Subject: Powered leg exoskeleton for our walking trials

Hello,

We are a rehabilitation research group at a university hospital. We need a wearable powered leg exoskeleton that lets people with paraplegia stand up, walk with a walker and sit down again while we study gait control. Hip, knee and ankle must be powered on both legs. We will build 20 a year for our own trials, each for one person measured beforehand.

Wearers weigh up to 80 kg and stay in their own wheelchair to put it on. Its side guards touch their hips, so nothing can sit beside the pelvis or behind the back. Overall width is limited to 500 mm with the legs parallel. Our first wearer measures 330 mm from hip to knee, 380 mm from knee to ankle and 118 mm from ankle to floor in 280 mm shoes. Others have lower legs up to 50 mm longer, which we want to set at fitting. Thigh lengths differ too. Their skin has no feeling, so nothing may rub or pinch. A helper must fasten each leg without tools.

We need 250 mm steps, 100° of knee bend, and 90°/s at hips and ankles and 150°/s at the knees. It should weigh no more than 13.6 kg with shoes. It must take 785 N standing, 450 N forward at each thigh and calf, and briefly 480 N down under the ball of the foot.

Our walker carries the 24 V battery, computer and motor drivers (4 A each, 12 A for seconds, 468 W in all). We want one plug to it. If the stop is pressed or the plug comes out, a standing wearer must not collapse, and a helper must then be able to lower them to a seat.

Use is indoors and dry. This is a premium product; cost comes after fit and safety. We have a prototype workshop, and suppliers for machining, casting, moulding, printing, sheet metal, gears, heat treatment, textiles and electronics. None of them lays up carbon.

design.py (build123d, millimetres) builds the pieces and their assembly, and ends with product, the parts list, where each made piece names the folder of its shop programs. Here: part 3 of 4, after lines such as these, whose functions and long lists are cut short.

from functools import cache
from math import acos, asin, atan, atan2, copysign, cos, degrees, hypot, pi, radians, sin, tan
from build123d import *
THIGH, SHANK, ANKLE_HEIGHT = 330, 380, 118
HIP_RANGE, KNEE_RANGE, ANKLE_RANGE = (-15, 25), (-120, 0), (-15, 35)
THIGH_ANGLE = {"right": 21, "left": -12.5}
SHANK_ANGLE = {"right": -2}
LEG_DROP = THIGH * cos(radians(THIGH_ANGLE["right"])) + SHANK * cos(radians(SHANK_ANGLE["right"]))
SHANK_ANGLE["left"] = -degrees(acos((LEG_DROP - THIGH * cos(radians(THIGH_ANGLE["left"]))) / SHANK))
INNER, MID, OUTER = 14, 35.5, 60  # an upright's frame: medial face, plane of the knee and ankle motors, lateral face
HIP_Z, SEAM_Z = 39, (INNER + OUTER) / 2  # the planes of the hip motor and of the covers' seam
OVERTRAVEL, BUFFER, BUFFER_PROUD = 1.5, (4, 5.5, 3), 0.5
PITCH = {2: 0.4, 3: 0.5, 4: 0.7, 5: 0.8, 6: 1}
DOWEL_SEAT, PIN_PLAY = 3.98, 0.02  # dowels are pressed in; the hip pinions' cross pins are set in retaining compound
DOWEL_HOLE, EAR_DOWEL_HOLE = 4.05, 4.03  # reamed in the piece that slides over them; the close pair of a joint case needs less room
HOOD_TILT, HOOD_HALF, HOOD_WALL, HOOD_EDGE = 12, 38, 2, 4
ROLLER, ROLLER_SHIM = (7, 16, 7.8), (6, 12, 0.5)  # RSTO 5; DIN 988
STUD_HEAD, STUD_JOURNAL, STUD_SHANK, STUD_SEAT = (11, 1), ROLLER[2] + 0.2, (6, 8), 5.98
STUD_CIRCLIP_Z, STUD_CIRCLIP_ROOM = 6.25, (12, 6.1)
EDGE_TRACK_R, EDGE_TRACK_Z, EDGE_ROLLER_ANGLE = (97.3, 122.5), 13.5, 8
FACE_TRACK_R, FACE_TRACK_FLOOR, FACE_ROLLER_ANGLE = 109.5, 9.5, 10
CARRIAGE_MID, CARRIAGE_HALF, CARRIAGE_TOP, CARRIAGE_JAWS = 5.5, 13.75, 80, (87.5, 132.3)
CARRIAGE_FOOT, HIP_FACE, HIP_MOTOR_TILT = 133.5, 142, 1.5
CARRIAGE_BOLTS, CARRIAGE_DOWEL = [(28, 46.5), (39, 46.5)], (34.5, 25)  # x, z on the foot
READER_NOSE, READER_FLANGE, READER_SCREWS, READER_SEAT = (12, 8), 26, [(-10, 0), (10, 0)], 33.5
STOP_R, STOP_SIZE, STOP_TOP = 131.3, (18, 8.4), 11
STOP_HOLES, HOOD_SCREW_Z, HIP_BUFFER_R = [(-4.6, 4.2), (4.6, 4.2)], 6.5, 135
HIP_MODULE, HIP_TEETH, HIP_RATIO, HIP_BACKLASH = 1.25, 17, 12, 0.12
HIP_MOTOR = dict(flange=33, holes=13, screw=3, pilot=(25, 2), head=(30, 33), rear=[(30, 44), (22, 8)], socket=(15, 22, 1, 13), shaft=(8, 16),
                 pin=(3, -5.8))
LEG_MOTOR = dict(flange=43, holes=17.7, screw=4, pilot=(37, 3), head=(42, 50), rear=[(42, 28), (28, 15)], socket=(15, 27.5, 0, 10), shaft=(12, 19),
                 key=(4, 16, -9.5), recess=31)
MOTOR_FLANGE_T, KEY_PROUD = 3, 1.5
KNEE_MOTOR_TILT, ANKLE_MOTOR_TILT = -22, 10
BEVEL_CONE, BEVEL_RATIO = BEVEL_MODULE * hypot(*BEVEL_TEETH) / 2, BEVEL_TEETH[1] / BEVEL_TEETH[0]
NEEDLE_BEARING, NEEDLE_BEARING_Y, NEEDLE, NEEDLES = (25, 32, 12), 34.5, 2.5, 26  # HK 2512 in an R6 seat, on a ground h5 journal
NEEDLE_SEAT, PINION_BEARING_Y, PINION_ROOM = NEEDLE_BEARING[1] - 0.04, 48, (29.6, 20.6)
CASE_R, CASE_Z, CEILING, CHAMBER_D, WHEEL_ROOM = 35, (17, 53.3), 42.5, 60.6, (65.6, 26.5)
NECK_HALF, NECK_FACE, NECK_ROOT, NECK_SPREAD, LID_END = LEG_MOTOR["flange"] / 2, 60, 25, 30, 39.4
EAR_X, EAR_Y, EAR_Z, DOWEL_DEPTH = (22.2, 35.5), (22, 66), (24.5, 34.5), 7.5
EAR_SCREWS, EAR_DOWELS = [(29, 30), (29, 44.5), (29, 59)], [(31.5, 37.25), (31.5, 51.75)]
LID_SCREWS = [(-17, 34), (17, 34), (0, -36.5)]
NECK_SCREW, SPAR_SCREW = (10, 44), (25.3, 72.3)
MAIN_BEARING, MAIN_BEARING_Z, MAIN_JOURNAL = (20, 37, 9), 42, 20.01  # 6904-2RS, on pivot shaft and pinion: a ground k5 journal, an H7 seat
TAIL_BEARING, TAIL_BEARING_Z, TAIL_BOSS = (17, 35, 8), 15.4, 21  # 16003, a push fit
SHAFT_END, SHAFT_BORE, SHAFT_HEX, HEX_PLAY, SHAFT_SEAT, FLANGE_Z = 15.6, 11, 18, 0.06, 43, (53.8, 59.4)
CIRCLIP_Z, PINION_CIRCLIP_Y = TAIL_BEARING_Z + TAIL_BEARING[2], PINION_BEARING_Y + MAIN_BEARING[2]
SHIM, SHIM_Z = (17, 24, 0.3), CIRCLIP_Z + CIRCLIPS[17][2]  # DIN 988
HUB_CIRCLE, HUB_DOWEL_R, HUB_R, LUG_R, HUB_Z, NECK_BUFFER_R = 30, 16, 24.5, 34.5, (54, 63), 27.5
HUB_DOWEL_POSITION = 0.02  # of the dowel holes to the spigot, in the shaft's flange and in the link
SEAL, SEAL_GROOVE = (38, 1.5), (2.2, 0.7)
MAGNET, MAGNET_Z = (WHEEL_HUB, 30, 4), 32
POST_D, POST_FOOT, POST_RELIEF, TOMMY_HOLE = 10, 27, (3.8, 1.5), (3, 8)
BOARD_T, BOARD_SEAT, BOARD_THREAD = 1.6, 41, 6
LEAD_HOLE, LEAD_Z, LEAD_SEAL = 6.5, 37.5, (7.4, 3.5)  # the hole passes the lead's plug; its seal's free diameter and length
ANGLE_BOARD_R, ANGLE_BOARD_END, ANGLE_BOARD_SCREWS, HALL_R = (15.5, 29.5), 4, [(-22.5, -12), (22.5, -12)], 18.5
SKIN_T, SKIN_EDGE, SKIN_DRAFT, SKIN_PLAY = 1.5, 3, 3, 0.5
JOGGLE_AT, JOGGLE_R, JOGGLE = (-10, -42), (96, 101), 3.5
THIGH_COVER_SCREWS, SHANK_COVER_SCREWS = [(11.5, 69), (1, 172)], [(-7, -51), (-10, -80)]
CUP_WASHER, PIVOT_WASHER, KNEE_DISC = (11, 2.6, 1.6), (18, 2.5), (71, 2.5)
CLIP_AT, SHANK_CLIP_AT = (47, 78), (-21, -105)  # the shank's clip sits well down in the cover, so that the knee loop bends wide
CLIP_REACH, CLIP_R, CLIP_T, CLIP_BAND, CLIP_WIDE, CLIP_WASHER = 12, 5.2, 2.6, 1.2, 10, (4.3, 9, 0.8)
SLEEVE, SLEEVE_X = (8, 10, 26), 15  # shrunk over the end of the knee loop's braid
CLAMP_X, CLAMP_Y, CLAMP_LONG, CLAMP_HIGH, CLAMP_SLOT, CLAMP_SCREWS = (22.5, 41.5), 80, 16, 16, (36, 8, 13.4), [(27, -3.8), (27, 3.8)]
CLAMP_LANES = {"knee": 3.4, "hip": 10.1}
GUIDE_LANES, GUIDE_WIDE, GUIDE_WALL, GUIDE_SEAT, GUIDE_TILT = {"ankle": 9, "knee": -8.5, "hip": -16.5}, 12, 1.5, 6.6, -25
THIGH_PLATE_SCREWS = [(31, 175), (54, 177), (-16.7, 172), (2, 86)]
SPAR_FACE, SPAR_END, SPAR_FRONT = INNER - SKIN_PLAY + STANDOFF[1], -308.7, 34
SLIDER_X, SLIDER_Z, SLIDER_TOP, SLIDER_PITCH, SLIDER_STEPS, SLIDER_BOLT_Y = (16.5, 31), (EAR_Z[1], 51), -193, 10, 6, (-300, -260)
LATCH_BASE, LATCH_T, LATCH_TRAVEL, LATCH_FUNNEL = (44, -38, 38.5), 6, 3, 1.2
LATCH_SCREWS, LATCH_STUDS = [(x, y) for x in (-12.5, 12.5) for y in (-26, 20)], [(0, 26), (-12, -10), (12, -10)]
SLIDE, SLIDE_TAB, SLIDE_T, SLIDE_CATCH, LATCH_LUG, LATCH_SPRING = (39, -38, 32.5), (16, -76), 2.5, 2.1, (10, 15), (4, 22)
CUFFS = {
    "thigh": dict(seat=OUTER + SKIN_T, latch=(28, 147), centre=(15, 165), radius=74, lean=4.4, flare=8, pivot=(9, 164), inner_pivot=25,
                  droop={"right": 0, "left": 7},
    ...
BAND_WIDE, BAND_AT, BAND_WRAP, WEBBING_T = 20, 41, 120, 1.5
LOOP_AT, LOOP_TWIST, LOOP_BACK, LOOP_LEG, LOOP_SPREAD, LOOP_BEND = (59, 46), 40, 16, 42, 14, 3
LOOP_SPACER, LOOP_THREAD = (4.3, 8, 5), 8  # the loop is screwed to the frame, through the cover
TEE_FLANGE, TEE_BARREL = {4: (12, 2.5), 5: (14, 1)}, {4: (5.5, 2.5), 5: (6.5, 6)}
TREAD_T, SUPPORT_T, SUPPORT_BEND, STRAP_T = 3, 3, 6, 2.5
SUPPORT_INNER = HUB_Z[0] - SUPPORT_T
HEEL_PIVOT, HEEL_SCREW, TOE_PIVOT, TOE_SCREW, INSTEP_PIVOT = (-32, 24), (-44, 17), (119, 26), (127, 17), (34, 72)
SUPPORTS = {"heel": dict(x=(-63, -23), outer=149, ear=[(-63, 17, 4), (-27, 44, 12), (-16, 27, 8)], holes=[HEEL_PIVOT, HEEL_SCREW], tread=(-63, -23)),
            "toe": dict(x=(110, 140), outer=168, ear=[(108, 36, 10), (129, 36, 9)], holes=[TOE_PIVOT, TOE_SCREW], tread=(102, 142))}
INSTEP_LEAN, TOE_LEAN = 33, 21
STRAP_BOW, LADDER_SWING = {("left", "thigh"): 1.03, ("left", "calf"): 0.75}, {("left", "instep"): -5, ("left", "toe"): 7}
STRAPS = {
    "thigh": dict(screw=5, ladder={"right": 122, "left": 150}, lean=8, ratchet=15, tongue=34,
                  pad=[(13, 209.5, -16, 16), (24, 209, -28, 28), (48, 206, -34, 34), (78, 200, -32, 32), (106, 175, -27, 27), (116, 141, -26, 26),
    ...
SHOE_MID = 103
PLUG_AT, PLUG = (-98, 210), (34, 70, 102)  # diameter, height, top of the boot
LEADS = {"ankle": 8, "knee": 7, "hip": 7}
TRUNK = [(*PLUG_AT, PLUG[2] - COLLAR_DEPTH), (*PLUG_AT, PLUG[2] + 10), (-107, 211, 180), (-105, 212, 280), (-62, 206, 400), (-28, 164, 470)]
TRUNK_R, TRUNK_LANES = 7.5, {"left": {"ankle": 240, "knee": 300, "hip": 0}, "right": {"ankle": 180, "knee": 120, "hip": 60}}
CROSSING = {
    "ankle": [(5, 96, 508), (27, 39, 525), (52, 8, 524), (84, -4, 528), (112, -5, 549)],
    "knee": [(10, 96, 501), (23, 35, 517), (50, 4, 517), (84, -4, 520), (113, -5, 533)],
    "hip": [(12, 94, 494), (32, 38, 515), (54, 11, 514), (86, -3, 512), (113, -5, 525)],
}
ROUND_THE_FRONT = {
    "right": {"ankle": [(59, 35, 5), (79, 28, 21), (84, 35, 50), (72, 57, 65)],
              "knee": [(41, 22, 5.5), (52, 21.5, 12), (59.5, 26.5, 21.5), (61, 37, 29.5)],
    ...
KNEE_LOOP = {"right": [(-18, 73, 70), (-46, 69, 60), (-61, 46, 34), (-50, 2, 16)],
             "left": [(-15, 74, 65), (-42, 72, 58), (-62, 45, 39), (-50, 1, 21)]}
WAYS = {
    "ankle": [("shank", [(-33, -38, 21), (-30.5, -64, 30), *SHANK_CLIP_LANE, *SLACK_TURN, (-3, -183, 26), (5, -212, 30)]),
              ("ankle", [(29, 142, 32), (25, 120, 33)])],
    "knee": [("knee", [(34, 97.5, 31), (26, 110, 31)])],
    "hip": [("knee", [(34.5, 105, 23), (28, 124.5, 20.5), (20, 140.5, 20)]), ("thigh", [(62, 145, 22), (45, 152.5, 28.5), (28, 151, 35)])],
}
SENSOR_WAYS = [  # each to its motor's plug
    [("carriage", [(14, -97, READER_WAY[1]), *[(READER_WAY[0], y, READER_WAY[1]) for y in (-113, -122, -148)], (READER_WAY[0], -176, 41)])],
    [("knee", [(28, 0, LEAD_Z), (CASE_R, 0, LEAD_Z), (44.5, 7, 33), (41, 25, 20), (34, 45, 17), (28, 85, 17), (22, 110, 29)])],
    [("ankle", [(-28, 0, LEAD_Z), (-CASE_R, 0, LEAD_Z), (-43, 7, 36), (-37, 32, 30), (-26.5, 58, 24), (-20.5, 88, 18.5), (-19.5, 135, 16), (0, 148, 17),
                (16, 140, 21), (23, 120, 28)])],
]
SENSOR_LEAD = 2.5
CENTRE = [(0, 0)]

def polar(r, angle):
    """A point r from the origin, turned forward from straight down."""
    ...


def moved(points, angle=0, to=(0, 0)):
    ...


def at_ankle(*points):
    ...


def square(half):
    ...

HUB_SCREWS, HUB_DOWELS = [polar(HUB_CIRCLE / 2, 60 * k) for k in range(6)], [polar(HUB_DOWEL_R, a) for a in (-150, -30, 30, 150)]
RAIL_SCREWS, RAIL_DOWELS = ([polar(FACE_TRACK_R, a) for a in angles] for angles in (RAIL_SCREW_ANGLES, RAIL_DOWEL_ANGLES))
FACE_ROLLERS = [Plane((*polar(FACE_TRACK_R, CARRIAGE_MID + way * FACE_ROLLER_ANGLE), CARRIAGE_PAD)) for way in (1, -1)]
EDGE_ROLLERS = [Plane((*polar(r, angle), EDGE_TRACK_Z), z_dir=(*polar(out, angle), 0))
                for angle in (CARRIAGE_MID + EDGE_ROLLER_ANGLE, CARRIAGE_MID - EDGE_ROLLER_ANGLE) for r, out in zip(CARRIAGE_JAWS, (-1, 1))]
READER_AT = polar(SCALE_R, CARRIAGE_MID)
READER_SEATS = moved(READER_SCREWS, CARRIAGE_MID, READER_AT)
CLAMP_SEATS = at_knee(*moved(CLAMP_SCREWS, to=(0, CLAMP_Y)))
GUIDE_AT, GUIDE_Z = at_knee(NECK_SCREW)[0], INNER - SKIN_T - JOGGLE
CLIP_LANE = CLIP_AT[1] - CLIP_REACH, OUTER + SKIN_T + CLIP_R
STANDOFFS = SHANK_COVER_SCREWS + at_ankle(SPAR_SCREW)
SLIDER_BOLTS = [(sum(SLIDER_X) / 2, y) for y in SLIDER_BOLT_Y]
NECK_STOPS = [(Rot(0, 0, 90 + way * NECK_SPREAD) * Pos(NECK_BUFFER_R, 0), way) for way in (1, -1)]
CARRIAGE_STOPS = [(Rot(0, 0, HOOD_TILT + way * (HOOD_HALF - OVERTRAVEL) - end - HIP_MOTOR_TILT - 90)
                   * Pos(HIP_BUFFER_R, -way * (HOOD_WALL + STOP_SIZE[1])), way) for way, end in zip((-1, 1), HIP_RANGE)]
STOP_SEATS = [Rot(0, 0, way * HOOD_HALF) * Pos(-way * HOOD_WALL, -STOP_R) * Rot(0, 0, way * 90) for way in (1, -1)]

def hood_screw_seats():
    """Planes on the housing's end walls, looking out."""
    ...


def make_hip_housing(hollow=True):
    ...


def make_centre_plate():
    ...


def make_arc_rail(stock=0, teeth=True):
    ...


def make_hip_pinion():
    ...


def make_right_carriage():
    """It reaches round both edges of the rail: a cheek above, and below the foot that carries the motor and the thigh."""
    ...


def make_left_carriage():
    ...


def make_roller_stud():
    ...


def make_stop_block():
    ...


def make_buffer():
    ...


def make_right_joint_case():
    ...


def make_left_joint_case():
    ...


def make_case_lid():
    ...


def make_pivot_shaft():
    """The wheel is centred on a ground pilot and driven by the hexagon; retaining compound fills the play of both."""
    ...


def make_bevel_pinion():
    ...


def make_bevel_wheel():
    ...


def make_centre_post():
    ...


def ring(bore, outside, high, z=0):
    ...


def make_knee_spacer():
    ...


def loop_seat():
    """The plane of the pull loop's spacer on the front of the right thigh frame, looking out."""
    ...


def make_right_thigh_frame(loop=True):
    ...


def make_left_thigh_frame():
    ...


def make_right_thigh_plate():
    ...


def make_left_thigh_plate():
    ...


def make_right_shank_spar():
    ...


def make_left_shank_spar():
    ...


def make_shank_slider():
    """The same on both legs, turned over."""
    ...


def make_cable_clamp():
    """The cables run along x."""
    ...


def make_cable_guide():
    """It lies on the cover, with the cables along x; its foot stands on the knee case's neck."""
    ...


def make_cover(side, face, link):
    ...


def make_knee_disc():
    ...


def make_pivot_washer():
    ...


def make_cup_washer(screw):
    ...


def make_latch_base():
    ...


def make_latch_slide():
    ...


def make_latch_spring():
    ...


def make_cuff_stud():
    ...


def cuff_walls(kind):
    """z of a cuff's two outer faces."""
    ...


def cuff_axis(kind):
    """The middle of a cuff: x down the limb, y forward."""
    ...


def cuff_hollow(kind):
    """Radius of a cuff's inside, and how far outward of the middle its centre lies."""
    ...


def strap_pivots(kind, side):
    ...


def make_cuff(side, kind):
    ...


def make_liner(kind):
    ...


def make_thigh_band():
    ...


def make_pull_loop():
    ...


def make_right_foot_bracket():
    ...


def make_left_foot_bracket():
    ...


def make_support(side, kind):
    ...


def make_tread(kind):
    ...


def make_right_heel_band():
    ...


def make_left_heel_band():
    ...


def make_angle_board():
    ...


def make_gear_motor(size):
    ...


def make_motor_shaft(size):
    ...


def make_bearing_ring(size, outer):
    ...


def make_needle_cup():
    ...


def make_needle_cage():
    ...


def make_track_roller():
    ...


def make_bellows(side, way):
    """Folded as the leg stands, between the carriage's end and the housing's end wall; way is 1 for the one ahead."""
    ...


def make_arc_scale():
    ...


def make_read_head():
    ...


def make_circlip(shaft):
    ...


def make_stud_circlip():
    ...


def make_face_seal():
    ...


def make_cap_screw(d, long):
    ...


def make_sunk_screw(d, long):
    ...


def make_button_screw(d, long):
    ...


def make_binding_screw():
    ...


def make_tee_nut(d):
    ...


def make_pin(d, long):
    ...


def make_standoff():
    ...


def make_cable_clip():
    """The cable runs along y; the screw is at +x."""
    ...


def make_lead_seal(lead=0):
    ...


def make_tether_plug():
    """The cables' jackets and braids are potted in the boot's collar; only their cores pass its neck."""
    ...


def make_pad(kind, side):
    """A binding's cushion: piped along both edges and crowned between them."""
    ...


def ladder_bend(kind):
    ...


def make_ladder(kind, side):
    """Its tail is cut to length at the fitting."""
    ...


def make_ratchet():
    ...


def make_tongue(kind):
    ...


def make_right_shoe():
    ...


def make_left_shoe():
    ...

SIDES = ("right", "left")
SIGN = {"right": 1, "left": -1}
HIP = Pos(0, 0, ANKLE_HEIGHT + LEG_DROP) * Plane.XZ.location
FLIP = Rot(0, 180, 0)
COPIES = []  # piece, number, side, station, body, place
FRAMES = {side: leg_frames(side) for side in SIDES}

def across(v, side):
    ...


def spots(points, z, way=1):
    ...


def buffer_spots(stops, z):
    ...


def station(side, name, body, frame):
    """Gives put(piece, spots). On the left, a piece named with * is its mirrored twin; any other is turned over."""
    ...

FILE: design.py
def place_hip(side):
    f, hand = FRAMES[side], lambda points: [(SIGN[side] * x, y) for x, y in points]
    put = station(side, "hip", "hip", f["hip"])
    for piece in ("Hip housing", "Arc rail", "Arc scale"):
        put(piece)
    for piece in ("*front bellows", "*rear bellows"):
        put(piece, body="thigh")
    put("Rail screw", spots(hand(RAIL_SCREWS), FACE_TRACK_FLOOR))
    put("Stop block", STOP_SEATS)
    put("Stop screw", [s * spots(hand(STOP_HOLES), STOP_TOP)[0] for s in STOP_SEATS])
    put("Housing screw", hood_screw_seats())
    if side == "right":
        put("Centre plate")
        put("Dowel", spots(RAIL_DOWELS, -8))

    put = station(side, "carriage", "thigh", f["carriage"])
    put("*carriage")
    put("Buffer", buffer_spots(CARRIAGE_STOPS, STOP_TOP - BUFFER[1] / 2))
    studs = [place.location for place in EDGE_ROLLERS + FACE_ROLLERS]
    put("Roller stud", studs)
    put("Stud circlip", [place.location * Pos(0, 0, STUD_CIRCLIP_Z) for place in FACE_ROLLERS])
    put("Roller shim", [s * FLIP for s in studs])
    put("Track roller", [s * FLIP * Pos(0, 0, ROLLER_SHIM[2] + (STUD_JOURNAL - ROLLER[2]) / 2) for s in studs])
    put("Read head", [Pos(*READER_AT, READER_SEAT) * Rot(0, 0, CARRIAGE_MID)])
    put("Board screw", spots(READER_SEATS, READER_SEAT + BOARD_T))
    put("Carriage bolt", [Plane((x, -CARRIAGE_FOOT, z), z_dir=(0, 1, 0)).location for x, z in CARRIAGE_BOLTS])
    put("Carriage dowel", [Plane((CARRIAGE_DOWEL[0], -HIP_FACE - 6.8, CARRIAGE_DOWEL[1]), z_dir=(0, 1, 0)).location])
    face = Plane((0, -HIP_FACE, HIP_Z), (-1, 0, 0), (0, -1, 0)).location
    shaft = face * Rot(0, 0, HIP_RATIO * (HOOD_TILT - THIGH_ANGLE[side] - HIP_MOTOR_TILT))
    put("Hip motor", [face * Rot(0, 0, 90)])
    put("Hip motor screw", [face * s for s in spots(square(HIP_MOTOR["holes"]), MOTOR_FLANGE_T)])
    put("Hip motor shaft", [shaft], "hip pinion")
    put("Hip pinion", [shaft], "hip pinion")
    put("Hip pinion pin", [shaft * Plane((-8, 0, HIP_MOTOR["pin"][1]), z_dir=(1, 0, 0)).location], "hip pinion")


def angle_board(side, joint):
    """The two differ only in the end that has the socket."""
    return "Angle board A" if (side == "right") == (joint == "knee") else "Angle board B"


def place_unit(side, joint, link, output, hub):
    """A knee or ankle unit: its case is part of link, its shaft of output, whose frame at the axis is hub."""
    frame = FRAMES[side][joint]
    put = station(side, joint, link, frame)
    put("*joint case")
    put("Case lid")
    put("Plate screw", spots(LID_SCREWS, INNER, -1))
    put("Main bearing outer", spots(CENTRE, MAIN_BEARING_Z))
    put("Tail bearing outer", spots(CENTRE, TAIL_BEARING_Z))
    put("Face seal", spots(CENTRE, (CASE_Z[1] - SEAL_GROOVE[1] + FLANGE_Z[0]) / 2))
    put("Buffer", buffer_spots(NECK_STOPS, (HUB_Z[0] + OUTER) / 2))
    put(angle_board(side, joint), spots(CENTRE, BOARD_SEAT, -1))
    put("Board screw", spots(ANGLE_BOARD_SCREWS, BOARD_SEAT - BOARD_T, -1))
    for piece, way in zip(("Lead seal", "Blind seal"), (1, -1) if joint == "knee" else (-1, 1)):
        put(piece, [Plane((way * CHAMBER_D / 2, 0, LEAD_Z), z_dir=(way, 0, 0)).location])
    put("Case bolt", spots(EAR_SCREWS, EAR_Z[0], -1))
    put("Dowel", spots(EAR_DOWELS, EAR_Z[1] - DOWEL_DEPTH))
    axis = Plane((0, 0, MID), (1, 0, 0), (0, 1, 0)).location
    lead = Plane(frame.inverse() * hub).x_dir
    pinion, face = axis * Rot(0, 0, degrees(atan2(lead.Y, lead.X)) * BEVEL_RATIO), Pos(0, 0, NECK_FACE)
    put("Leg motor", [axis * face * Rot(0, 0, -90)])
    put("Motor screw", [axis * face * s for s in spots(square(LEG_MOTOR["holes"]), MOTOR_FLANGE_T)])
    put("Leg motor shaft", [pinion * face], f"{joint} pinion")
    put("Bevel pinion", [pinion], f"{joint} pinion")
    put("Needle bearing cup", [axis * Pos(0, 0, NEEDLE_BEARING_Y)])
    put("Needle bearing needles", [axis * Pos(0, 0, NEEDLE_BEARING_Y)])
    put("Pinion bearing outer", [axis * Pos(0, 0, PINION_BEARING_Y)])
    put("Pinion bearing inner", [pinion * Pos(0, 0, PINION_BEARING_Y)], f"{joint} pinion")
    put("Pinion circlip", [pinion * Pos(0, 0, PINION_CIRCLIP_Y)], f"{joint} pinion")
    cover = INNER - SKIN_T - (JOGGLE if joint == "knee" else SKIN_PLAY)
    put("Pivot washer", spots(CENTRE, cover, -1))
    put("Pivot screw", spots(CENTRE, cover - PIVOT_WASHER[1], -1))
    put = station(side, joint, output, hub)
    put("Pivot shaft")
    put("Bevel wheel")
    put("Ring magnet", spots(CENTRE, MAGNET_Z))
    put("Main bearing inner", spots(CENTRE, MAIN_BEARING_Z))
    put("Tail bearing inner", spots(CENTRE, TAIL_BEARING_Z))
    put("Shim", spots(CENTRE, SHIM_Z))
    put("Circlip", spots(CENTRE, CIRCLIP_Z))
    put("Hub dowel", spots(HUB_DOWELS, HUB_Z[1] - 0.1, -1))
    put("Hub screw", spots(HUB_SCREWS, HUB_Z[1]))


def place_clip(put, side, screw):
    """The cable passes on the screw's -y side."""
    put("Cable clip", [screw * Pos(0, -CLIP_REACH) * Rot(0, 0, SIGN[side] * 90)])
    put("Clip washer", [screw * Pos(0, 0, CLIP_T)])
    put("Clip screw", [screw * Pos(0, 0, CLIP_T + CLIP_WASHER[2])])


def place_links(side):
    screws = {"thigh": (THIGH_COVER_SCREWS, INNER - SKIN_T), "shank": (STANDOFFS + at_ankle(NECK_SCREW), INNER - SKIN_PLAY - SKIN_T)}
    for link, (points, z) in screws.items():
        put = station(side, link, link, FRAMES[side][link])
        put(f"*inner {link} cover")
        put(f"*outer {link} cover")
        put("Thigh cup washer" if link == "thigh" else "Cup washer", spots(points, z, -1))
        put(f"{link.capitalize()} cover screw", spots(points, z - CUP_WASHER[2], -1))
    put("*shank spar")
    put("*inner ankle cover")
    put("*outer ankle cover")
    place_clip(put, side, Pos(*SHANK_CLIP_AT, SPAR_FACE) * Rot(0, 0, -90) * FLIP)
    put("Standoff", spots(STANDOFFS, SPAR_FACE, -1))
    put("Shank slider", spots(CENTRE, sum(SLIDER_Z) / 2, SIGN[side]))
    put("Slider bolt", spots(SLIDER_BOLTS, SLIDER_Z[0], -1))
    put = station(side, "thigh", "thigh", FRAMES[side]["thigh"])
    put("*thigh frame")
    put("*thigh plate")
    put("Plate screw", spots(THIGH_PLATE_SCREWS, INNER, -1))
    put("Cable clamp", [Rot(0, 0, KNEE_MOTOR_TILT) * Pos(0, CLAMP_Y, EAR_Z[1]) * Rot(0, 0, -90)])
    put("Clamp screw", spots(CLAMP_SEATS, EAR_Z[1] - CLAMP_HIGH, -1))
    put("Centre post", spots(CENTRE, POST_FOOT))
    put("Knee spacer", spots(CENTRE, INNER - JOGGLE))
    disc = OUTER + JOGGLE + SKIN_T
    put("Knee disc", spots(CENTRE, disc))
    put("Pivot washer", spots(CENTRE, disc + KNEE_DISC[1]))
    put("Pivot screw", spots(CENTRE, disc + KNEE_DISC[1] + PIVOT_WASHER[1]))
    place_clip(put, side, Pos(*CLIP_AT, OUTER + SKIN_T))
    put("Cable sleeve", [Plane((SLEEVE_X, *CLIP_LANE), z_dir=(1, 0, 0)).location])
    if side == "right":
        guide = Pos(*GUIDE_AT, GUIDE_Z) * Rot(0, 0, GUIDE_TILT)
        put("Cable guide", [guide])
        put("Guide screw", [guide * Pos(0, 0, -GUIDE_SEAT) * FLIP])
        place = loop_seat().location * Rot(0, 0, LOOP_TWIST)
        for piece, thick in (("Loop spacer", LOOP_SPACER[2]), ("Pull loop", 2 * WEBBING_T), ("Cup washer", CUP_WASHER[2]), ("Loop screw", 0)):
            station(side, "loop", "thigh", FRAMES[side]["thigh"])(piece, [place])
            place *= Pos(0, 0, thick)


def place_strap(put, side, kind, ladder, tongue):
    """ladder and tongue: their frames at the pivots, z outward; the pad is drawn at the true distance from the plane between the legs."""
    name = kind.capitalize()
    put(f"*{kind} pad", [ladder * Pos(0, 0, -ladder.position.Z)])
    ladder *= Rot(0, 0, LADDER_SWING.get((side, kind), 0))
    put(f"{side.capitalize()} {kind} ladder", [ladder])
    put(f"{name} ratchet", [ladder * ladder_bend(kind) * Pos(0, STRAPS[kind]["ratchet"])])
    put(f"{name} tongue", [tongue])


def place_cuff(side, kind, link):
    cuff, (near, far) = CUFFS[kind], cuff_walls(kind)
    put = station(side, f"{kind} cuff", f"{kind} cuff", FRAMES[side][link])
    latch = Pos(*cuff["latch"], cuff["seat"])
    put("Latch base", [latch], link)
    put("Latch screw", [latch * s for s in spots(LATCH_SCREWS, LATCH_T)], link)
    put("Latch spring", [latch * Plane((0, LATCH_LUG[0], LATCH_SPRING[0] / 2 + 0.05), (1, 0, 0), (0, -1, 0)).location], link)
    put("Latch slide", [latch * Pos(0, 0, 0.08)], f"{kind} latch")
    put(f"*{kind} cuff")
    put("Cuff stud", [latch * s for s in spots(LATCH_STUDS, 0)])
    put(f"{kind.capitalize()} liner", [cuff_axis(kind) * Pos(0, 0, cuff_hollow(kind)[1])])
    if kind == "thigh":
        put("Thigh band", [cuff_axis(kind) * Pos(-BAND_AT, 0)])
    inner, outer = strap_pivots(kind, side)
    way = Rot(0, 0, 90 + cuff["droop"][side])
    pivots = [Pos(*outer, far) * way, Pos(*inner, near) * way * FLIP]
    place_strap(put, side, kind, *pivots)
    put("Binding screw", [p * Pos(0, 0, STRAP_T) for p in pivots])
    put("Cuff nut", [p * Pos(0, 0, STRAP_T - TEE_BARREL[5][1]) * FLIP for p in pivots])


def place_foot(side):
    frame = FRAMES[side]["foot"]
    put = station(side, "foot", "foot", frame)
    for piece in ("*foot bracket", "*heel support", "*toe support", "*heel band", "*shoe"):
        put(piece)
    for kind, support in SUPPORTS.items():
        put(f"{kind.capitalize()} tread",
            [Plane((sum(support["tread"]) / 2, 0, (SUPPORT_INNER + support["outer"]) / 2), (1, 0, 0), (0, 1, 0)).location])
    put("Support screw", spots([HEEL_PIVOT, HEEL_SCREW], SUPPORT_INNER, -1))
    put("Foot nut", spots([HEEL_PIVOT, HEEL_SCREW], OUTER + STRAP_T))
    put("Toe screw", spots([TOE_SCREW], SUPPORT_INNER, -1))
    straps = [("instep", INSTEP_LEAN, HEEL_PIVOT, SUPPORTS["heel"]["outer"], STRAP_T, INSTEP_PIVOT, HUB_Z[0], "Instep screw"),
              ("toe", TOE_LEAN, TOE_PIVOT, SUPPORTS["toe"]["outer"], 0, TOE_PIVOT, SUPPORT_INNER, "Support screw")]
    for kind, lean, pivot, face, band, inner, start, inner_screw in straps:
        put = station(side, kind, "foot", frame)
        ladder = Pos(*pivot, face - SUPPORT_T - band - STRAP_T) * Rot(0, 0, -lean)
        place_strap(put, side, kind, ladder, Pos(*inner, OUTER + STRAP_T) * Rot(0, 0, -lean) * FLIP)
        put(f"{kind.capitalize()} screw", spots([pivot], face))
        put(inner_screw, spots([inner], start, -1))
        put("Foot nut", [ladder * FLIP, *spots([inner], OUTER + STRAP_T)])


def place_all():
    for side in SIDES:
        place_hip(side)
        place_unit(side, "knee", "thigh", "shank", FRAMES[side]["shank"])
        place_unit(side, "ankle", "shank", "foot", FRAMES[side]["foot"] * Pos(0, ANKLE_HEIGHT))
        place_links(side)
        place_cuff(side, "thigh", "thigh")
        place_cuff(side, "calf", "shank")
        place_foot(side)
    # The plug hangs by its cables and goes into the walker; it is counted with the hip unit
    station("right", "tether", "hip", Pos(PLUG_AT))("Tether plug")


def copies(piece, shape):
    return [c[-1] * shape for c in COPIES if c[0] == piece]

def names(side, where, *pieces):
    wanted = [piece.replace("*", side.capitalize() + " ") for piece in pieces]
    return [f"{c[0]}-{c[1]}" for piece in wanted for c in COPIES if c[0] == piece and c[2:4] == (side, where)]


def point(side, frame, x, y, z):
    return list(across((FRAMES[side][frame] * Pos(x, y, z)).position, side))


def direction(side, frame, x, y, z):
    return list((Vector(point(side, frame, x, y, z)) - Vector(point(side, frame, 0, 0, 0))).normalized())


def own_axis(name, way=1):
    return list(next(Plane(c[-1]).z_dir for c in COPIES if f"{c[0]}-{c[1]}" == name) * way)


# Joints and drives. The motors give 0.124 N m at 6000 rpm and three times that for seconds; the gearing passes 78%.
# In all it is 360:1 at the hip and 240:1 at knee and ankle; the drivers' current limits set the peaks.
# At the knee's peak its gear head gives 26 N m, and holds 27 before the brake slips; it bears 30.
# In stance the knees are near straight and the wearer leans on the walker; the drives swing the legs and help in standing up.

AXES = {"hip": dict(on="hip", moves="thigh", case="thigh", unit="carriage", motor="Hip motor", gears=("Hip pinion", "Arc rail"), ratio=-HIP_RATIO,
                    rated=34.8, peak=54, speed=90),
        "knee": dict(on="thigh", moves="shank", case="thigh", unit="knee", motor="Leg motor", gears=("Bevel pinion", "Bevel wheel"), ratio=BEVEL_RATIO,
                     rated=23.2, peak=67, speed=150),
        "ankle": dict(on="shank", moves="foot", case="shank", unit="ankle", motor="Leg motor", gears=("Bevel pinion", "Bevel wheel"),
                      ratio=BEVEL_RATIO, rated=23.2, peak=60, speed=90)}
LATCHES = {"thigh": "thigh", "calf": "shank"}
# The limbs of a wearer of 80 kg: what carries each, its centre of mass and its kilograms
WEARER = {"foot": ("*foot bracket", (40, 40, SHOE_MID), 1.2), "shank": ("*shank spar", (0, -165, 120), 3.7),
          "thigh": ("*thigh frame", (15, 190, 145), 8)}

# Loads of use on one leg: where, on what, in which frame, newtons, direction and point
LOADS = [("thigh cuff", "*thigh cuff", "thigh", 450, (1, 0, 0), (85, 105, 145)), ("calf cuff", "*calf cuff", "shank", 450, (1, 0, 0), (50, -150, 125)),
         ("foot", "*toe support", "foot", 480, (0, -1, 0), (125, 6, 110))]


def mechanism():
    found = {key: [] for key in ("joints", "couples", "drives", "stops", "springs")}
    for side in SIDES:
        posed = {"hip": (HIP_RANGE, THIGH_ANGLE[side]), "knee": (KNEE_RANGE, SHANK_ANGLE[side] - THIGH_ANGLE[side]),
                 "ankle": (ANKLE_RANGE, -SHANK_ANGLE[side])}
        for joint, a in AXES.items():
            name, (travel, pose), motor = f"{side} {joint}", posed[joint], a["motor"]
            found["joints"] += [
                {"name": name, "type": "hinge", "on": "hip" if joint == "hip" else f"{side} {a['on']}", "moves": f"{side} {a['moves']}",
                 "at": point(side, a["unit"], 0, 0, EDGE_TRACK_Z if joint == "hip" else MID), "axis": [0, -1, 0],
                 "range": [round(end - pose, 2) for end in travel]},
                {"name": f"{name} pinion", "type": "hinge", "on": f"{side} {a['case']}", "moves": f"{name} pinion",
                 "at": point(side, a["unit"], 0, *((-HIP_FACE, HIP_Z) if joint == "hip" else (NECK_FACE, MID))),
                 "axis": own_axis(*names(side, a["unit"], motor))}]
            found["couples"].append({"follows": f"{name} pinion", "drive": name, "ratio": SIGN[side] * a["ratio"],
                                     "between": names(side, a["unit"], a["gears"][0]) + names(side, joint, a["gears"][1])})
            found["drives"].append({"joint": name, "by": names(side, a["unit"], motor, motor + " shaft"), "rated": a["rated"], "peak": a["peak"],
                                    "speed": a["speed"], "brake": joint != "hip"})
        for kind, link in LATCHES.items():
            (x, y), z, latch, cuff = CUFFS[kind]["latch"], CUFFS[kind]["seat"], f"{side} {kind} latch", f"{side} {kind} cuff"
            slide, base, spring = names(side, f"{kind} cuff", "Latch slide", "Latch base", "Latch spring")
            found["joints"] += [
                {"name": latch, "type": "slide", "on": f"{side} {link}", "moves": latch, "at": point(side, link, x, y, z + 1),
                 "axis": direction(side, link, 0, 1, 0), "range": [0, LATCH_TRAVEL]},
                {"name": cuff, "type": "slide", "on": f"{side} {link}", "moves": cuff, "at": point(side, link, x, y, z + LATCH_T),
                 "axis": direction(side, link, 0, 0, 1), "range": [0, 15],
                 "after": {latch: LATCH_TRAVEL}, "comes_out": True, "holds_by": [slide, names(side, f"{kind} cuff", "Cuff stud")[0]]}]
            found["stops"] += [{"joint": latch, "at": end, "between": [slide, base]} for end in (0, LATCH_TRAVEL)]
            ends = [point(side, link, x, y + LATCH_LUG[0] - back, z + LATCH_SPRING[0] / 2 + 0.05) for back in (0, LATCH_SPRING[1])]
            found["springs"].append({"copy": spring, "from": [f"{side} {link}", ends[0]], "to": [latch, ends[1]]})
    return found


def joins():
    found = [[dowel, "Centre plate-1", "press"] for dowel in names("right", "hip", "Dowel")]
    for side in SIDES:
        rows = [("hip", "Arc scale", "Arc rail", "glue"),
                ("hip", "*front bellows", "Hip housing", "glue"), ("hip", "*rear bellows", "Hip housing", "glue"),
                ("carriage", "Buffer", "*carriage", "glue"), ("carriage", "Roller stud", "*carriage", "press"),
                ("carriage", "Hip pinion pin", "Hip motor shaft", "glue"), ("shank", "*outer ankle cover", "*inner ankle cover", "glue"),
                ("shank", "*outer shank cover", "*shank spar", "glue"),
                ("foot", "Heel tread", "*heel support", "glue"), ("foot", "Toe tread", "*toe support", "glue"),
                ("thigh cuff", "Thigh band", "*thigh cuff", "glue")]
        for joint in ("knee", "ankle"):
            rows += [(joint, "Needle bearing cup", "*joint case", "press"), (joint, "Main bearing inner", "Pivot shaft", "press"),
                     (joint, "Pinion bearing inner", "Bevel pinion", "press"), (joint, "Bevel wheel", "Pivot shaft", "glue"),
                     (joint, "Dowel", "*joint case", "press"), (joint, "Hub dowel", "Pivot shaft", "press"),
                     (joint, "Lead seal", "*joint case", "press"), (joint, "Blind seal", "*joint case", "press"),
                     (joint, "Ring magnet", "Bevel wheel", "glue"), (joint, "Buffer", "*joint case", "glue")]
        for kind in LATCHES:
            rows += [(f"{kind} cuff", piece, f"*{kind} cuff", "glue") for piece in ("Cuff stud", f"{kind.capitalize()} liner")]
        for where, piece, host, how in rows:
            hosts = names(side, where, host)
            found += [[copy, hosts[k % len(hosts)], how] for k, copy in enumerate(names(side, where, piece))]
        found += [[copy, *names(side, "carriage", "*carriage"), "glue"] for copy in names(side, "hip", "*front bellows", "*rear bellows")]
        found.append([*names(side, "carriage", "Carriage dowel"), *names(side, "thigh", "*thigh frame"), "press"])
    return found


def hub_tolerances(centre, d, z, way=1):
    """The dowel holes that pass z in a pivot shaft or in the hub on it, from the face on which the two meet and from their spigot."""
    x, y = centre
    return {"general": "ISO 2768-mK", "datums": [[x + HUB_DOWEL_R, y, way * FLANGE_Z[1]], [x + SHAFT_SEAT / 2, y, way * sum(FLANGE_Z) / 2]],
            "features": [{"at": [*at, way * z], "d": d, "size": "H7", "position": HUB_DOWEL_POSITION} for at in moved(HUB_DOWELS, to=centre)]}


def tolerances():
    found = {"Pivot shaft": hub_tolerances((0, 0), DOWEL_SEAT, FLANGE_Z[1] - 1)}
    for side in SIDES:
        for link, centre in (("shank spar", (0, 0)), ("foot bracket", (0, ANKLE_HEIGHT))):
            found[f"{side.capitalize()} {link}"] = hub_tolerances(centre, DOWEL_HOLE, FLANGE_Z[1] + 1, SIGN[side])
    return found


# Order of assembly

def leg_order(side):
    """Groups that are built aside, the steps on the hip unit, those that hang the leg on it, and those that fit the housing and dress the leg."""
    out, back = [0, -SIGN[side], 0], [0, SIGN[side], 0]
    groups = []

    def put(where, pieces, way=None, travel=50):
        return [{"put": names(side, where, *pieces.split(", ")), **({"from": way, "travel": travel} if way else {})}]

    def drive(where, pieces, travel=20, way=1):
        """Each along its own axis; those that point the same way go in together."""
        sets = {}
        for name in names(side, where, *pieces.split(", ")):
            sets.setdefault(tuple(round(v, 5) + 0 for v in own_axis(name, way)), []).append(name)
        return [{"put": some, "from": list(axis), "travel": travel} for axis, some in sets.items()]

    def aside(name, steps, way, travel=50):
        groups.append({"group": f"{side} {name}", "steps": steps})
        return [{"put": [f"@{side} {name}"], "from": way, "travel": travel}]

    def unit(j):
        wheel, shaft = put(j, "Bevel wheel") + put(j, "Ring magnet", out, 15), put(j, "Pivot shaft") + put(j, "Hub dowel", out, 10)
        lid = aside("knee lid", put(j, "Case lid") + drive("thigh", "Centre post"), back, 60) if j == "knee" else put(j, "Case lid", back)
        steps = (put(j, "*joint case") + put(j, "Main bearing outer, Main bearing inner", back) + put(j, "Dowel", out) + put(j, "Buffer", out)
                 + put(j, angle_board(side, j), back)
                 + drive(j, "Board screw", 35) + drive(j, "Lead seal, Blind seal") + put(j, "Face seal", out) + aside(f"{j} shaft", shaft, out)
                 + drive(j, "Bevel pinion", 50) + drive(j, "Needle bearing cup, Needle bearing needles", 35)
                 + drive(j, "Pinion bearing outer, Pinion bearing inner") + drive(j, "Pinion circlip")
                 + drive(j, "Leg motor, Leg motor shaft", 35) + drive(j, "Motor screw") + aside(f"{j} wheel", wheel, back)
                 + put(j, "Shim", back) + put(j, "Circlip", back) + put(j, "Tail bearing outer, Tail bearing inner", back)
                 + lid + drive(j, "Plate screw"))
        return aside(f"{j} unit", steps, back) + drive(j, "Case bolt", 30)

    def strap(kind):
        return ", ".join([f"*{kind} pad", f"*{kind} ladder", f"{kind.capitalize()} ratchet", f"{kind.capitalize()} tongue"])

    down = [0, 0, -1]
    carriage = put("carriage", "*carriage") + put("carriage", "Read head", out) + drive("carriage", "Board screw") + put("carriage", "Buffer", back)
    for k, (stud, *rings) in enumerate(zip(*(names(side, "carriage", piece) for piece in ("Roller stud", "Track roller", "Roller shim")))):
        steps = [{"put": [stud]}] + [{"put": [name], "from": own_axis(stud), "travel": 20} for name in rings]
        carriage += aside(f"roller {k + 1}", steps, own_axis(stud, -1), STUD_SHANK[1] + 1)
    carriage += drive("carriage", "Stud circlip")
    motor = put("carriage", "Hip motor, Hip motor shaft") + drive("carriage", "Hip pinion", 20, -1) + drive("carriage", "Hip pinion pin", 30)
    foot = (put("foot", "*foot bracket") + put("foot", "*heel support, *toe support", down) + put("foot", "Heel tread, Toe tread", down)
            + put("foot", "*heel band", [-1, 0, 0])
            + drive("foot", "Foot nut", 10) + drive("foot", "Support screw, Toe screw"))
    for kind in ("instep", "toe"):
        foot += put(kind, strap(kind), [1, 0, 1], 60) + drive(kind, "Foot nut", 10) + drive(kind, f"{kind.capitalize()} screw, Support screw")
    leg = (put("thigh", "*thigh frame") + drive("carriage", "Carriage dowel") + unit("knee")
           + put("thigh", "Cable clamp", back) + drive("thigh", "Clamp screw", 30)
           + put("shank", "*shank spar", out) + drive("knee", "Hub screw")
           + drive("shank", "Standoff, Cable clip") + drive("shank", "Clip washer") + drive("shank", "Clip screw")
           + put("shank", "Shank slider", back) + drive("shank", "Slider bolt", 30) + unit("ankle")
           + aside("foot frame", foot, out, 10) + drive("ankle", "Hub screw")
           + aside("ankle cover", put("shank", "*inner ankle cover")
                   + put("shank", "*outer ankle cover", out), direction(side, "shank", -1, 0, 0), 70)
           + put("shank", "*inner shank cover", back) + put("shank", "*outer shank cover", out, 30) + put("thigh", "*outer thigh cover", out)
           + put("thigh", "Knee disc, Cable clip, Cable sleeve", out) + drive("thigh", "Clip washer") + drive("thigh", "Clip screw"))
    for where in ("thigh", "shank", "ankle"):
        leg += drive(where, "Cup washer, Pivot washer") + drive(where, "Shank cover screw, Pivot screw")
    for piece in ("Loop spacer", "Pull loop", "Cup washer", "Loop screw"):
        leg += drive("loop", piece)
    dress = []
    for kind in LATCHES:
        where = f"{kind} cuff"
        dress += put(where, "Latch slide", out) + put(where, "Latch spring", out) + put(where, "Latch base", out) + drive(where, "Latch screw")
        rear = direction(side, LATCHES[kind], *polar(1, CUFFS[kind]["lean"] - 90), 0)
        above = direction(side, LATCHES[kind], *polar(1, CUFFS[kind]["lean"] + 180), 0)
        cuff = put(where, f"*{kind} cuff") + drive(where, "Cuff stud", 30) + put(where, "Thigh band", [-v for v in rear]) * (kind == "thigh")
        cuff += put(where, strap(kind), rear, 60) + drive(where, "Cuff nut", 15) + drive(where, "Binding screw")
        cuff += put(where, f"{kind.capitalize()} liner", above, 180)
        dress += aside(where, cuff, out, 20)
        dress[-1]["aside"] = {names(side, where, "Latch slide")[0]: [LATCH_TRAVEL * v for v in direction(side, LATCHES[kind], 0, 1, 0)]}
    run_on = aside("carriage", carriage, out, 20)
    run_on[0]["turn"] = {"at": list(HIP.position), "axis": [0, -1, 0], "angle": 60 - THIGH_ANGLE[side]}
    slide = (put("hip", "Arc rail", out) + drive("hip", "Rail screw", 35) + put("hip", "Arc scale", out) + run_on
             + aside("hip motor", motor, own_axis(*names(side, "carriage", "Hip motor")), 35) + drive("carriage", "Hip motor screw")
             + put("hip", "Stop block", out))
    mount = drive("hip", "Stop screw", 30) + aside("leg", leg, direction(side, "carriage", 0, -1, 0), 100) + drive("carriage", "Carriage bolt", 60)
    # The thigh stays open on its medial side until the leg hangs on its carriage and the hip motor is plugged in.
    # Its plate and its cover then come in behind the other leg.
    moves = (back, SEAM_Z - INNER + 1), (direction(side, "thigh", -2, -1, 0), 20), (back, 80)
    plate, cover = ([{"put": names(side, "thigh", piece), "path": [[far * v for v in way] for way, far in moves]}]
                    for piece in ("*thigh plate", "*inner thigh cover"))
    mount += (plate + drive("thigh", "Plate screw", 30) + put("thigh", "Knee spacer", back) + cover
              + drive("thigh", "Cable guide", 20, -1) + drive("thigh", "Guide screw")
              + drive("thigh", "Thigh cup washer") + drive("thigh", "Thigh cover screw") + drive("knee", "Pivot washer") + drive("knee", "Pivot screw"))
    close = aside("housing", put("hip", "Hip housing") + put("hip", "*front bellows, *rear bellows", back, 60), out, 60)
    close += drive("hip", "Housing screw") + dress
    close += put("foot", "*shoe", [0, 0, 1], 140)
    return groups, slide, mount, close


def order():
    stages = zip(*(leg_order(side) for side in SIDES))
    groups, *rest = [right + left for right, left in stages]
    return [*groups, {"put": ["Centre plate-1"]}, {"put": names("right", "hip", "Dowel"), "from": [0, -1, 0], "travel": 20},
            *(step for stage in rest for step in stage),
            {"put": ["Tether plug-1"], "from": [0, 1, 0], "travel": 50}]


def gait():
    """Two strides on the spot: the stance foot passes back along the floor while the other swings forward over it."""
    def reach(side, x, lift, toes):
        drop = LEG_DROP - lift
        span = hypot(x, drop)
        line = degrees(atan2(x, drop))
        thigh = line + degrees(acos((THIGH ** 2 + span ** 2 - SHANK ** 2) / (2 * THIGH * span)))
        shank = line - degrees(acos((SHANK ** 2 + span ** 2 - THIGH ** 2) / (2 * SHANK * span)))
        hip, knee = thigh - THIGH_ANGLE[side], shank - thigh - SHANK_ANGLE[side] + THIGH_ANGLE[side]
        return {f"{side} hip": round(hip, 1), f"{side} knee": round(knee, 1), f"{side} ankle": round(toes - hip - knee, 1)}
    cycle = [(100, 1, 0), (35, 2, 0), (-35, 2, 0), (-105, 2, 0), (-172, 1, 0), (-270, 95, -24), (-190, 105, -24), (0, 30, -2), (200, 11, 3)]
    right, left = (1, 2, 3, 4, 5, 6, 7, 8, 0), (5, 6, 7, 8, 0, 1, 2, 3, 4)
    return [{"move": {**reach("right", *cycle[r]), **reach("left", *cycle[l])}, "seconds": 0.35} for r, l in zip(right * 2, left * 2)]


def headings(points):
    steps = [(b - a).normalized() for a, b in zip(points, points[1:])]
    return [(a + b).normalized() for a, b in zip(steps[:1] + steps, steps + steps[-1:])]


def cable(d, stations):
    ways = headings([Vector(p) for _, p in stations])
    return {"d": d, "finish": "black fabric" if d > SENSOR_LEAD else "black rubber",
            "through": [[body, [round(v, 2) for v in p], [round(v, 3) for v in way]] for (body, p), way in zip(stations, ways)]}


def along(side, way):
    links = {"carriage": "thigh", "knee": "thigh", "ankle": "shank"}
    return [(f"{side} {links.get(frame, frame)}", point(side, frame, *p)) for frame, points in way for p in points]


def trunk(lane):
    """One cable's points in the bundle; lane is its angle round the middle."""
    points, beside, (u, v), found = [Vector(p) for p in TRUNK], Vector(1, 0, 0), polar(TRUNK_R, lane), []
    for k, (p, way) in enumerate(zip(points, headings(points))):
        beside = (beside - way * beside.dot(way)).normalized()
        found.append(("hip" if k < 4 else "left thigh", p + beside * u + way.cross(beside) * v))
    return found


def guide_lane(lead):
    """A cable's two points in the guide on the right knee."""
    return moved([(way * GUIDE_WIDE / 2, GUIDE_LANES[lead], GUIDE_Z - LEADS[lead] / 2) for way in (-1, 1)], GUIDE_TILT, GUIDE_AT)


def cables():
    found = []
    for side in SIDES:
        for lead, d in LEADS.items():
            stations = trunk(TRUNK_LANES[side][lead])
            if side == "right":
                stations += [("left thigh" if k < 2 else "right thigh", p) for k, p in enumerate(CROSSING[lead])]
                stations += along(side, [("thigh", guide_lane(lead))])
            if lead == "ankle":
                held = "thigh", [(x, *CLIP_LANE) for x in (CLIP_AT[0] + CLIP_WIDE / 2, CLIP_AT[0] - CLIP_WIDE / 2, SLEEVE_X)] + KNEE_LOOP[side]
            else:
                held = "knee", [(CLAMP_SLOT[0], CLAMP_Y + way * CLAMP_LONG / 2, EAR_Z[1] - CLAMP_LANES[lead]) for way in (-1, 1)]
            found.append(cable(d, stations + along(side, [("thigh", ROUND_THE_FRONT[side][lead]), held, *WAYS[lead]])))
        found += [cable(SENSOR_LEAD, along(side, way)) for way in SENSOR_WAYS]
    return found


if __name__ == "__main__":
    place_all()
    assembly = Compound(children=[
        *copies("Centre plate", make_centre_plate()),  # Centre plate
        *copies("Hip housing", make_hip_housing()),  # Hip housing
        *copies("Arc rail", make_arc_rail()),  # Arc rail
        *copies("Stop block", make_stop_block()),  # Stop block
        *copies("Buffer", make_buffer()),  # Buffer
        *copies("Right carriage", make_right_carriage()),  # Right carriage
        *copies("Left carriage", make_left_carriage()),  # Left carriage
        *copies("Roller stud", make_roller_stud()),  # Roller stud
        *copies("Hip pinion", make_hip_pinion()),  # Hip pinion
        *copies("Right joint case", make_right_joint_case()),  # Right joint case
        *copies("Left joint case", make_left_joint_case()),  # Left joint case
        *copies("Case lid", make_case_lid()),  # Case lid
        *copies("Pivot shaft", make_pivot_shaft()),  # Pivot shaft
        *copies("Bevel wheel", make_bevel_wheel()),  # Bevel wheel
        *copies("Bevel pinion", make_bevel_pinion()),  # Bevel pinion
        *copies("Centre post", make_centre_post()),  # Centre post
        *copies("Knee spacer", make_knee_spacer()),  # Knee spacer
        *copies("Angle board A", make_angle_board()),  # Angle board A
        *copies("Angle board B", make_angle_board()),  # Angle board B
        *copies("Right thigh frame", make_right_thigh_frame()),  # Right thigh frame
        *copies("Left thigh frame", make_left_thigh_frame()),  # Left thigh frame
        *copies("Right thigh plate", make_right_thigh_plate()),  # Right thigh plate
        *copies("Left thigh plate", make_left_thigh_plate()),  # Left thigh plate
        *copies("Right shank spar", make_right_shank_spar()),  # Right shank spar
        *copies("Left shank spar", make_left_shank_spar()),  # Left shank spar
        *copies("Shank slider", make_shank_slider()),  # Shank slider
        *copies("Cable clamp", make_cable_clamp()),  # Cable clamp
        *copies("Cable guide", make_cable_guide()),  # Cable guide
        *copies("Right inner thigh cover", make_cover("right", "inner", "thigh")),  # Right inner thigh cover
        *copies("Left inner thigh cover", make_cover("left", "inner", "thigh")),  # Left inner thigh cover
        *copies("Right outer thigh cover", make_cover("right", "outer", "thigh")),  # Right outer thigh cover
        *copies("Left outer thigh cover", make_cover("left", "outer", "thigh")),  # Left outer thigh cover
        *copies("Right inner shank cover", make_cover("right", "inner", "shank")),  # Right inner shank cover
        *copies("Left inner shank cover", make_cover("left", "inner", "shank")),  # Left inner shank cover
        *copies("Right outer shank cover", make_cover("right", "outer", "shank")),  # Right outer shank cover
        *copies("Left outer shank cover", make_cover("left", "outer", "shank")),  # Left outer shank cover
        *copies("Right inner ankle cover", make_cover("right", "inner", "ankle")),  # Right inner ankle cover
        *copies("Left inner ankle cover", make_cover("left", "inner", "ankle")),  # Left inner ankle cover
        *copies("Right outer ankle cover", make_cover("right", "outer", "ankle")),  # Right outer ankle cover
        *copies("Left outer ankle cover", make_cover("left", "outer", "ankle")),  # Left outer ankle cover
        *copies("Knee disc", make_knee_disc()),  # Knee disc
        *copies("Pivot washer", make_pivot_washer()),  # Pivot washer
        *copies("Latch base", make_latch_base()),  # Latch base
        *copies("Latch slide", make_latch_slide()),  # Latch slide
        *copies("Latch spring", make_latch_spring()),  # Latch spring
        *copies("Cuff stud", make_cuff_stud()),  # Cuff stud
        *copies("Cup washer", make_cup_washer(4)),  # Cup washer
        *copies("Thigh cup washer", make_cup_washer(3)),  # Thigh cup washer
        *copies("Right thigh cuff", make_cuff("right", "thigh")),  # Right thigh cuff
        *copies("Left thigh cuff", make_cuff("left", "thigh")),  # Left thigh cuff
        *copies("Thigh liner", make_liner("thigh")),  # Thigh liner
        *copies("Right calf cuff", make_cuff("right", "calf")),  # Right calf cuff
        *copies("Left calf cuff", make_cuff("left", "calf")),  # Left calf cuff
        *copies("Calf liner", make_liner("calf")),  # Calf liner
        *copies("Thigh band", make_thigh_band()),  # Thigh band
        *copies("Pull loop", make_pull_loop()),  # Pull loop
        *copies("Right foot bracket", make_right_foot_bracket()),  # Right foot bracket
        *copies("Left foot bracket", make_left_foot_bracket()),  # Left foot bracket
        *copies("Right heel band", make_right_heel_band()),  # Right heel band
        *copies("Left heel band", make_left_heel_band()),  # Left heel band
        *copies("Right heel support", make_support("right", "heel")),  # Right heel support
        *copies("Left heel support", make_support("left", "heel")),  # Left heel support
        *copies("Heel tread", make_tread("heel")),  # Heel tread
        *copies("Right toe support", make_support("right", "toe")),  # Right toe support
        *copies("Left toe support", make_support("left", "toe")),  # Left toe support
        *copies("Toe tread", make_tread("toe")),  # Toe tread
        *copies("Hip motor", make_gear_motor(HIP_MOTOR)),  # Hip motor
        *copies("Hip motor shaft", make_motor_shaft(HIP_MOTOR)),  # Hip motor shaft
        *copies("Leg motor", make_gear_motor(LEG_MOTOR)),  # Leg motor
        *copies("Leg motor shaft", make_motor_shaft(LEG_MOTOR)),  # Leg motor shaft
        *copies("Main bearing outer", make_bearing_ring(MAIN_BEARING, outer=True)),  # Main bearing outer
        *copies("Main bearing inner", make_bearing_ring(MAIN_BEARING, outer=False)),  # Main bearing inner
        *copies("Tail bearing outer", make_bearing_ring(TAIL_BEARING, outer=True)),  # Tail bearing outer
        *copies("Tail bearing inner", make_bearing_ring(TAIL_BEARING, outer=False)),  # Tail bearing inner
        *copies("Pinion bearing outer", make_bearing_ring(MAIN_BEARING, outer=True)),  # Pinion bearing outer
        *copies("Pinion bearing inner", make_bearing_ring(MAIN_BEARING, outer=False)),  # Pinion bearing inner
        *copies("Needle bearing cup", make_needle_cup()),  # Needle bearing cup
        *copies("Needle bearing needles", make_needle_cage()),  # Needle bearing needles
        *copies("Right thigh pad", make_pad("thigh", "right")),  # Right thigh pad
        *copies("Left thigh pad", make_pad("thigh", "left")),  # Left thigh pad
        *copies("Right thigh ladder", make_ladder("thigh", "right")),  # Right thigh ladder
        *copies("Left thigh ladder", make_ladder("thigh", "left")),  # Left thigh ladder
        *copies("Thigh ratchet", make_ratchet()),  # Thigh ratchet
        *copies("Thigh tongue", make_tongue("thigh")),  # Thigh tongue
        *copies("Right calf pad", make_pad("calf", "right")),  # Right calf pad
        *copies("Left calf pad", make_pad("calf", "left")),  # Left calf pad
        *copies("Right calf ladder", make_ladder("calf", "right")),  # Right calf ladder
        *copies("Left calf ladder", make_ladder("calf", "left")),  # Left calf ladder
        *copies("Calf ratchet", make_ratchet()),  # Calf ratchet
        *copies("Calf tongue", make_tongue("calf")),  # Calf tongue
        *copies("Right instep pad", make_pad("instep", "right")),  # Right instep pad
        *copies("Left instep pad", make_pad("instep", "left")),  # Left instep pad
        *copies("Right instep ladder", make_ladder("instep", "right")),  # Right instep ladder
        *copies("Left instep ladder", make_ladder("instep", "left")),  # Left instep ladder
        *copies("Instep ratchet", make_ratchet()),  # Instep ratchet
        *copies("Instep tongue", make_tongue("instep")),  # Instep tongue
        *copies("Right toe pad", make_pad("toe", "right")),  # Right toe pad
        *copies("Left toe pad", make_pad("toe", "left")),  # Left toe pad
        *copies("Right toe ladder", make_ladder("toe", "right")),  # Right toe ladder
        *copies("Left toe ladder", make_ladder("toe", "left")),  # Left toe ladder
        *copies("Toe ratchet", make_ratchet()),  # Toe ratchet
        *copies("Toe tongue", make_tongue("toe")),  # Toe tongue
        *copies("Right shoe", make_right_shoe()),  # Right shoe
        *copies("Left shoe", make_left_shoe()),  # Left shoe
        *copies("Track roller", make_track_roller()),  # Track roller
        *copies("Roller shim", ring(*ROLLER_SHIM)),  # Roller shim
        *copies("Right front bellows", make_bellows("right", 1)),  # Right front bellows
        *copies("Right rear bellows", make_bellows("right", -1)),  # Right rear bellows
        *copies("Left front bellows", make_bellows("left", 1)),  # Left front bellows
        *copies("Left rear bellows", make_bellows("left", -1)),  # Left rear bellows
        *copies("Arc scale", make_arc_scale()),  # Arc scale
        *copies("Read head", make_read_head()),  # Read head
        *copies("Circlip", make_circlip(TAIL_BEARING[0])),  # Circlip
        *copies("Pinion circlip", make_circlip(MAIN_BEARING[0])),  # Pinion circlip
        *copies("Stud circlip", make_stud_circlip()),  # Stud circlip
        *copies("Face seal", make_face_seal()),  # Face seal
        *copies("Standoff", make_standoff()),  # Standoff
        *copies("Cable clip", make_cable_clip()),  # Cable clip
        *copies("Cable sleeve", ring(*SLEEVE)),  # Cable sleeve
        *copies("Tether plug", make_tether_plug()),  # Tether plug
        *copies("Binding screw", make_binding_screw()),  # Binding screw
        *copies("Ring magnet", ring(*MAGNET)),  # Ring magnet
        *copies("Shim", ring(*SHIM)),  # Shim
        *copies("Cuff nut", make_tee_nut(5)),  # Cuff nut
        *copies("Foot nut", make_tee_nut(4)),  # Foot nut
        *copies("Loop spacer", ring(*LOOP_SPACER)),  # Loop spacer
        *copies("Clip washer", ring(*CLIP_WASHER)),  # Clip washer
        *copies("Lead seal", make_lead_seal(SENSOR_LEAD)),  # Lead seal
        *copies("Blind seal", make_lead_seal()),  # Blind seal
        *copies("Dowel", make_pin(4, 16)),  # Dowel
        *copies("Hub dowel", make_pin(4, 8)),  # Hub dowel
        *copies("Carriage dowel", make_pin(4, 12)),  # Carriage dowel
        *copies("Hip pinion pin", make_pin(3, 16)),  # Hip pinion pin
        *copies("Board screw", make_cap_screw(2, 6)),  # Board screw
        *copies("Rail screw", make_cap_screw(5, 12)),  # Rail screw
        *copies("Hip motor screw", make_cap_screw(3, 10)),  # Hip motor screw
        *copies("Case bolt", make_cap_screw(6, 20)),  # Case bolt
        *copies("Carriage bolt", make_cap_screw(6, 20)),  # Carriage bolt
        *copies("Slider bolt", make_cap_screw(6, 25)),  # Slider bolt
        *copies("Motor screw", make_button_screw(4, 12)),  # Motor screw
        *copies("Housing screw", make_button_screw(3, 6)),  # Housing screw
        *copies("Thigh cover screw", make_button_screw(3, 6)),  # Thigh cover screw
        *copies("Shank cover screw", make_button_screw(4, 8)),  # Shank cover screw
        *copies("Clip screw", make_button_screw(4, 8)),  # Clip screw
        *copies("Loop screw", make_button_screw(4, 16)),  # Loop screw
        *copies("Guide screw", make_button_screw(4, 16)),  # Guide screw
        *copies("Plate screw", make_sunk_screw(3, 8)),  # Plate screw
        *copies("Stop screw", make_sunk_screw(3, 20)),  # Stop screw
        *copies("Clamp screw", make_sunk_screw(3, 25)),  # Clamp screw
        *copies("Hub screw", make_sunk_screw(4, 10)),  # Hub screw
        *copies("Toe screw", make_sunk_screw(4, 8)),  # Toe screw
        *copies("Latch screw", make_sunk_screw(4, 10)),  # Latch screw
        *copies("Instep screw", make_sunk_screw(4, 10)),  # Instep screw
        *copies("Support screw", make_sunk_screw(4, 14)),  # Support screw
        *copies("Pivot screw", make_sunk_screw(5, 12)),  # Pivot screw
    ])

    CARBON, GREEN_CARBON, BLACK_ANODISED, ANODISED = "#26272a plastic", "#2c403d plastic", "black anodised", "aluminium"
    ALLOY, GEAR_STEEL, TOUGH_STEEL, STAINLESS = "aluminium 7075-T6", "case-hardening steel 16MnCr5", "alloy steel 42CrMo4", "stainless steel 303"
    BELLOWS = {f"{side.capitalize()} {end} bellows": side for side in SIDES for end in ("front", "rear")}

    def made(material, finish, *pieces, **more):
        full = [name for piece in pieces for name in ([piece.replace("*", side.capitalize() + " ") for side in SIDES] if "*" in piece else [piece])]
        return {name: {"folder": name.lower().replace(" ", "_"), "material": material, "finish": finish, **more} for name in full}

    def bought(what, *pieces, **more):
        return {piece: {"bought": what, **more} for piece in pieces}

    def bearing(what, grams):
        return {piece: {"bought": what, "material": "bearing steel 100Cr6", "finish": "steel", "grams": g} for piece, g in grams.items()}

    def thread(d, z0, z1, male=False):
        return {"male": male, "d": d, "pitch": PITCH[d], "from": [0, 0, z0], "to": [0, 0, z1]}

    def servo(joint, gearing, grams, shaft):
        what = f"brushless servo gear motor 24 V 78 W with built-in serial encoder, {gearing}"
        return bought(what, f"{joint} motor", material="aluminium", finish="black paint",
                      grams=grams) | bought(what, f"{joint} motor shaft", material="steel", finish="steel", grams=shaft)

    def binding(kind, what, grams):
        what = f"snowboard binding {what} strap with ladder and ratchet"
        return (bought(what, f"Right {kind.lower()} pad", f"Left {kind.lower()} pad", material="foam", finish="black rubber", grams=grams)
                | bought(what, f"{kind} ratchet", material="PA6-GF30", finish="black plastic", grams=32)
                | bought(what, f"Right {kind.lower()} ladder", f"Left {kind.lower()} ladder", material="TPU", finish="#303033 plastic", grams=10)
                | bought(what, f"{kind} tongue", material="TPU", finish="#303033 plastic", grams=6))

    product = {
        "name": "WPAL wearable power-assist locomotor",
        "yearly": 20,
        "pieces": {
            **made("aluminium 6061-T6", ANODISED, "Hip housing"),
            **made(ALLOY, BLACK_ANODISED, "Centre plate", "Stop block", "*carriage", "*joint case", "*thigh frame", "*thigh plate", "*shank spar",
                   "Shank slider", "*foot bracket", "Latch base"),
            **made(ALLOY, BLACK_ANODISED, "Case lid", threads=[thread(5, INNER - SKIN_PLAY, POST_FOOT)]),
            **made("aluminium 6061-T6", BLACK_ANODISED, "Pivot washer", "Cup washer", "Thigh cup washer", "Knee spacer", "Cable clamp"),
            **made(TOUGH_STEEL, "#222224 paint", "*heel support", "*toe support"),
            **made(GEAR_STEEL, "steel", "Arc rail", "Roller stud", "Hip pinion", "Bevel pinion", "Bevel wheel"),
            **made(TOUGH_STEEL, "blackened steel", "Pivot shaft"),
            **made(STAINLESS, "blackened steel", "Cuff stud"),
            **made(STAINLESS, "stainless steel", "Centre post", threads=[thread(5, -1.5, -6.5, True)]),
            **made("stainless steel 304", "stainless steel", "Latch spring"),
            **made("stainless steel 304", "blackened steel", "Latch slide"),
            **made("PC", CARBON, "*inner thigh cover", "*outer thigh cover", "*inner shank cover", "*outer shank cover"),
            **made("PC", GREEN_CARBON, "*inner ankle cover", "*outer ankle cover"),
            **made("phenolic laminate", CARBON, "Knee disc"),
            **made("PA12", CARBON, "*thigh cuff", "*calf cuff", "*heel band", "Cable guide"),
            **made("foam", "#8c8f92 plastic", "Calf liner"),
            **made("foam", "black rubber", "Thigh liner"),
            **made("fabric", "black fabric", "Thigh band", "Pull loop"),
            **made("rubber NBR", "black rubber", "Buffer", "Heel tread", "Toe tread"),
            **made("FR4", "green plastic", "Angle board A", "Angle board B"),
            **servo("Hip", "planetary gearbox 30 mm 30:1", 400, 10),
            **servo("Leg", "planetary gearbox 42 mm 90:1 of 15 N m rated and 30 peak, spring-applied brake 24 V 0.3 N m", 660, 28),
            **binding("Thigh", "large", 70),
            **binding("Calf", "small", 45),
            **binding("Instep", "ankle", 65),
            **binding("Toe", "toe", 40),
            # The shoes are the wearer's own and come out when the straps are opened; they are counted with the foot frames
            **bought("laced mid-top shoe, 280 mm", "Right shoe", "Left shoe", material="leather", finish="#27456b plastic", grams=300),
            **bearing("sealed ball bearing 6904-2RS, 20 x 37 x 9", {"Main bearing outer": 25, "Main bearing inner": 12}),
            **bearing("sealed ball bearing 6904-2RS, 20 x 37 x 9", {"Pinion bearing outer": 25, "Pinion bearing inner": 12}),
            **bearing("shielded ball bearing 16003-2Z, 17 x 35 x 8", {"Tail bearing outer": 22, "Tail bearing inner": 10}),
            **bearing("drawn cup needle bearing HK 2512, 25 x 32 x 12", {"Needle bearing cup": 10, "Needle bearing needles": 11}),
            **bearing("needle support roller RSTO 5 TN, crowned, 7 x 16 x 7.8", {"Track roller": 8.5}),
            **bought("shim ring DIN 988 6 x 12 x 0.5, hardened", "Roller shim", material="spring steel", finish="steel", grams=0.33),
            **bought("flat pleated bellows of coated cloth, 44 wide, 9 pleats of 7, self-adhesive ends", *BELLOWS, material="fabric",
                     finish="black fabric", grams=2),
            **bought("ORING 38x1.5", "Face seal"),
            **bought("shaft circlip DIN 471 20 x 1.2, groove 19 x 1.3", "Pinion circlip", material="spring steel", finish="blackened steel", grams=1.3,
                     flexible=True),
            **bought("shaft circlip DIN 471 17 x 1, groove 16.2 x 1.1", "Circlip", material="spring steel", finish="blackened steel", grams=0.83,
                     flexible=True),
            **bought("shaft circlip DIN 471 6 x 0.7, groove 5.7 x 0.8", "Stud circlip", material="spring steel", finish="blackened steel", grams=0.14,
                     flexible=True),
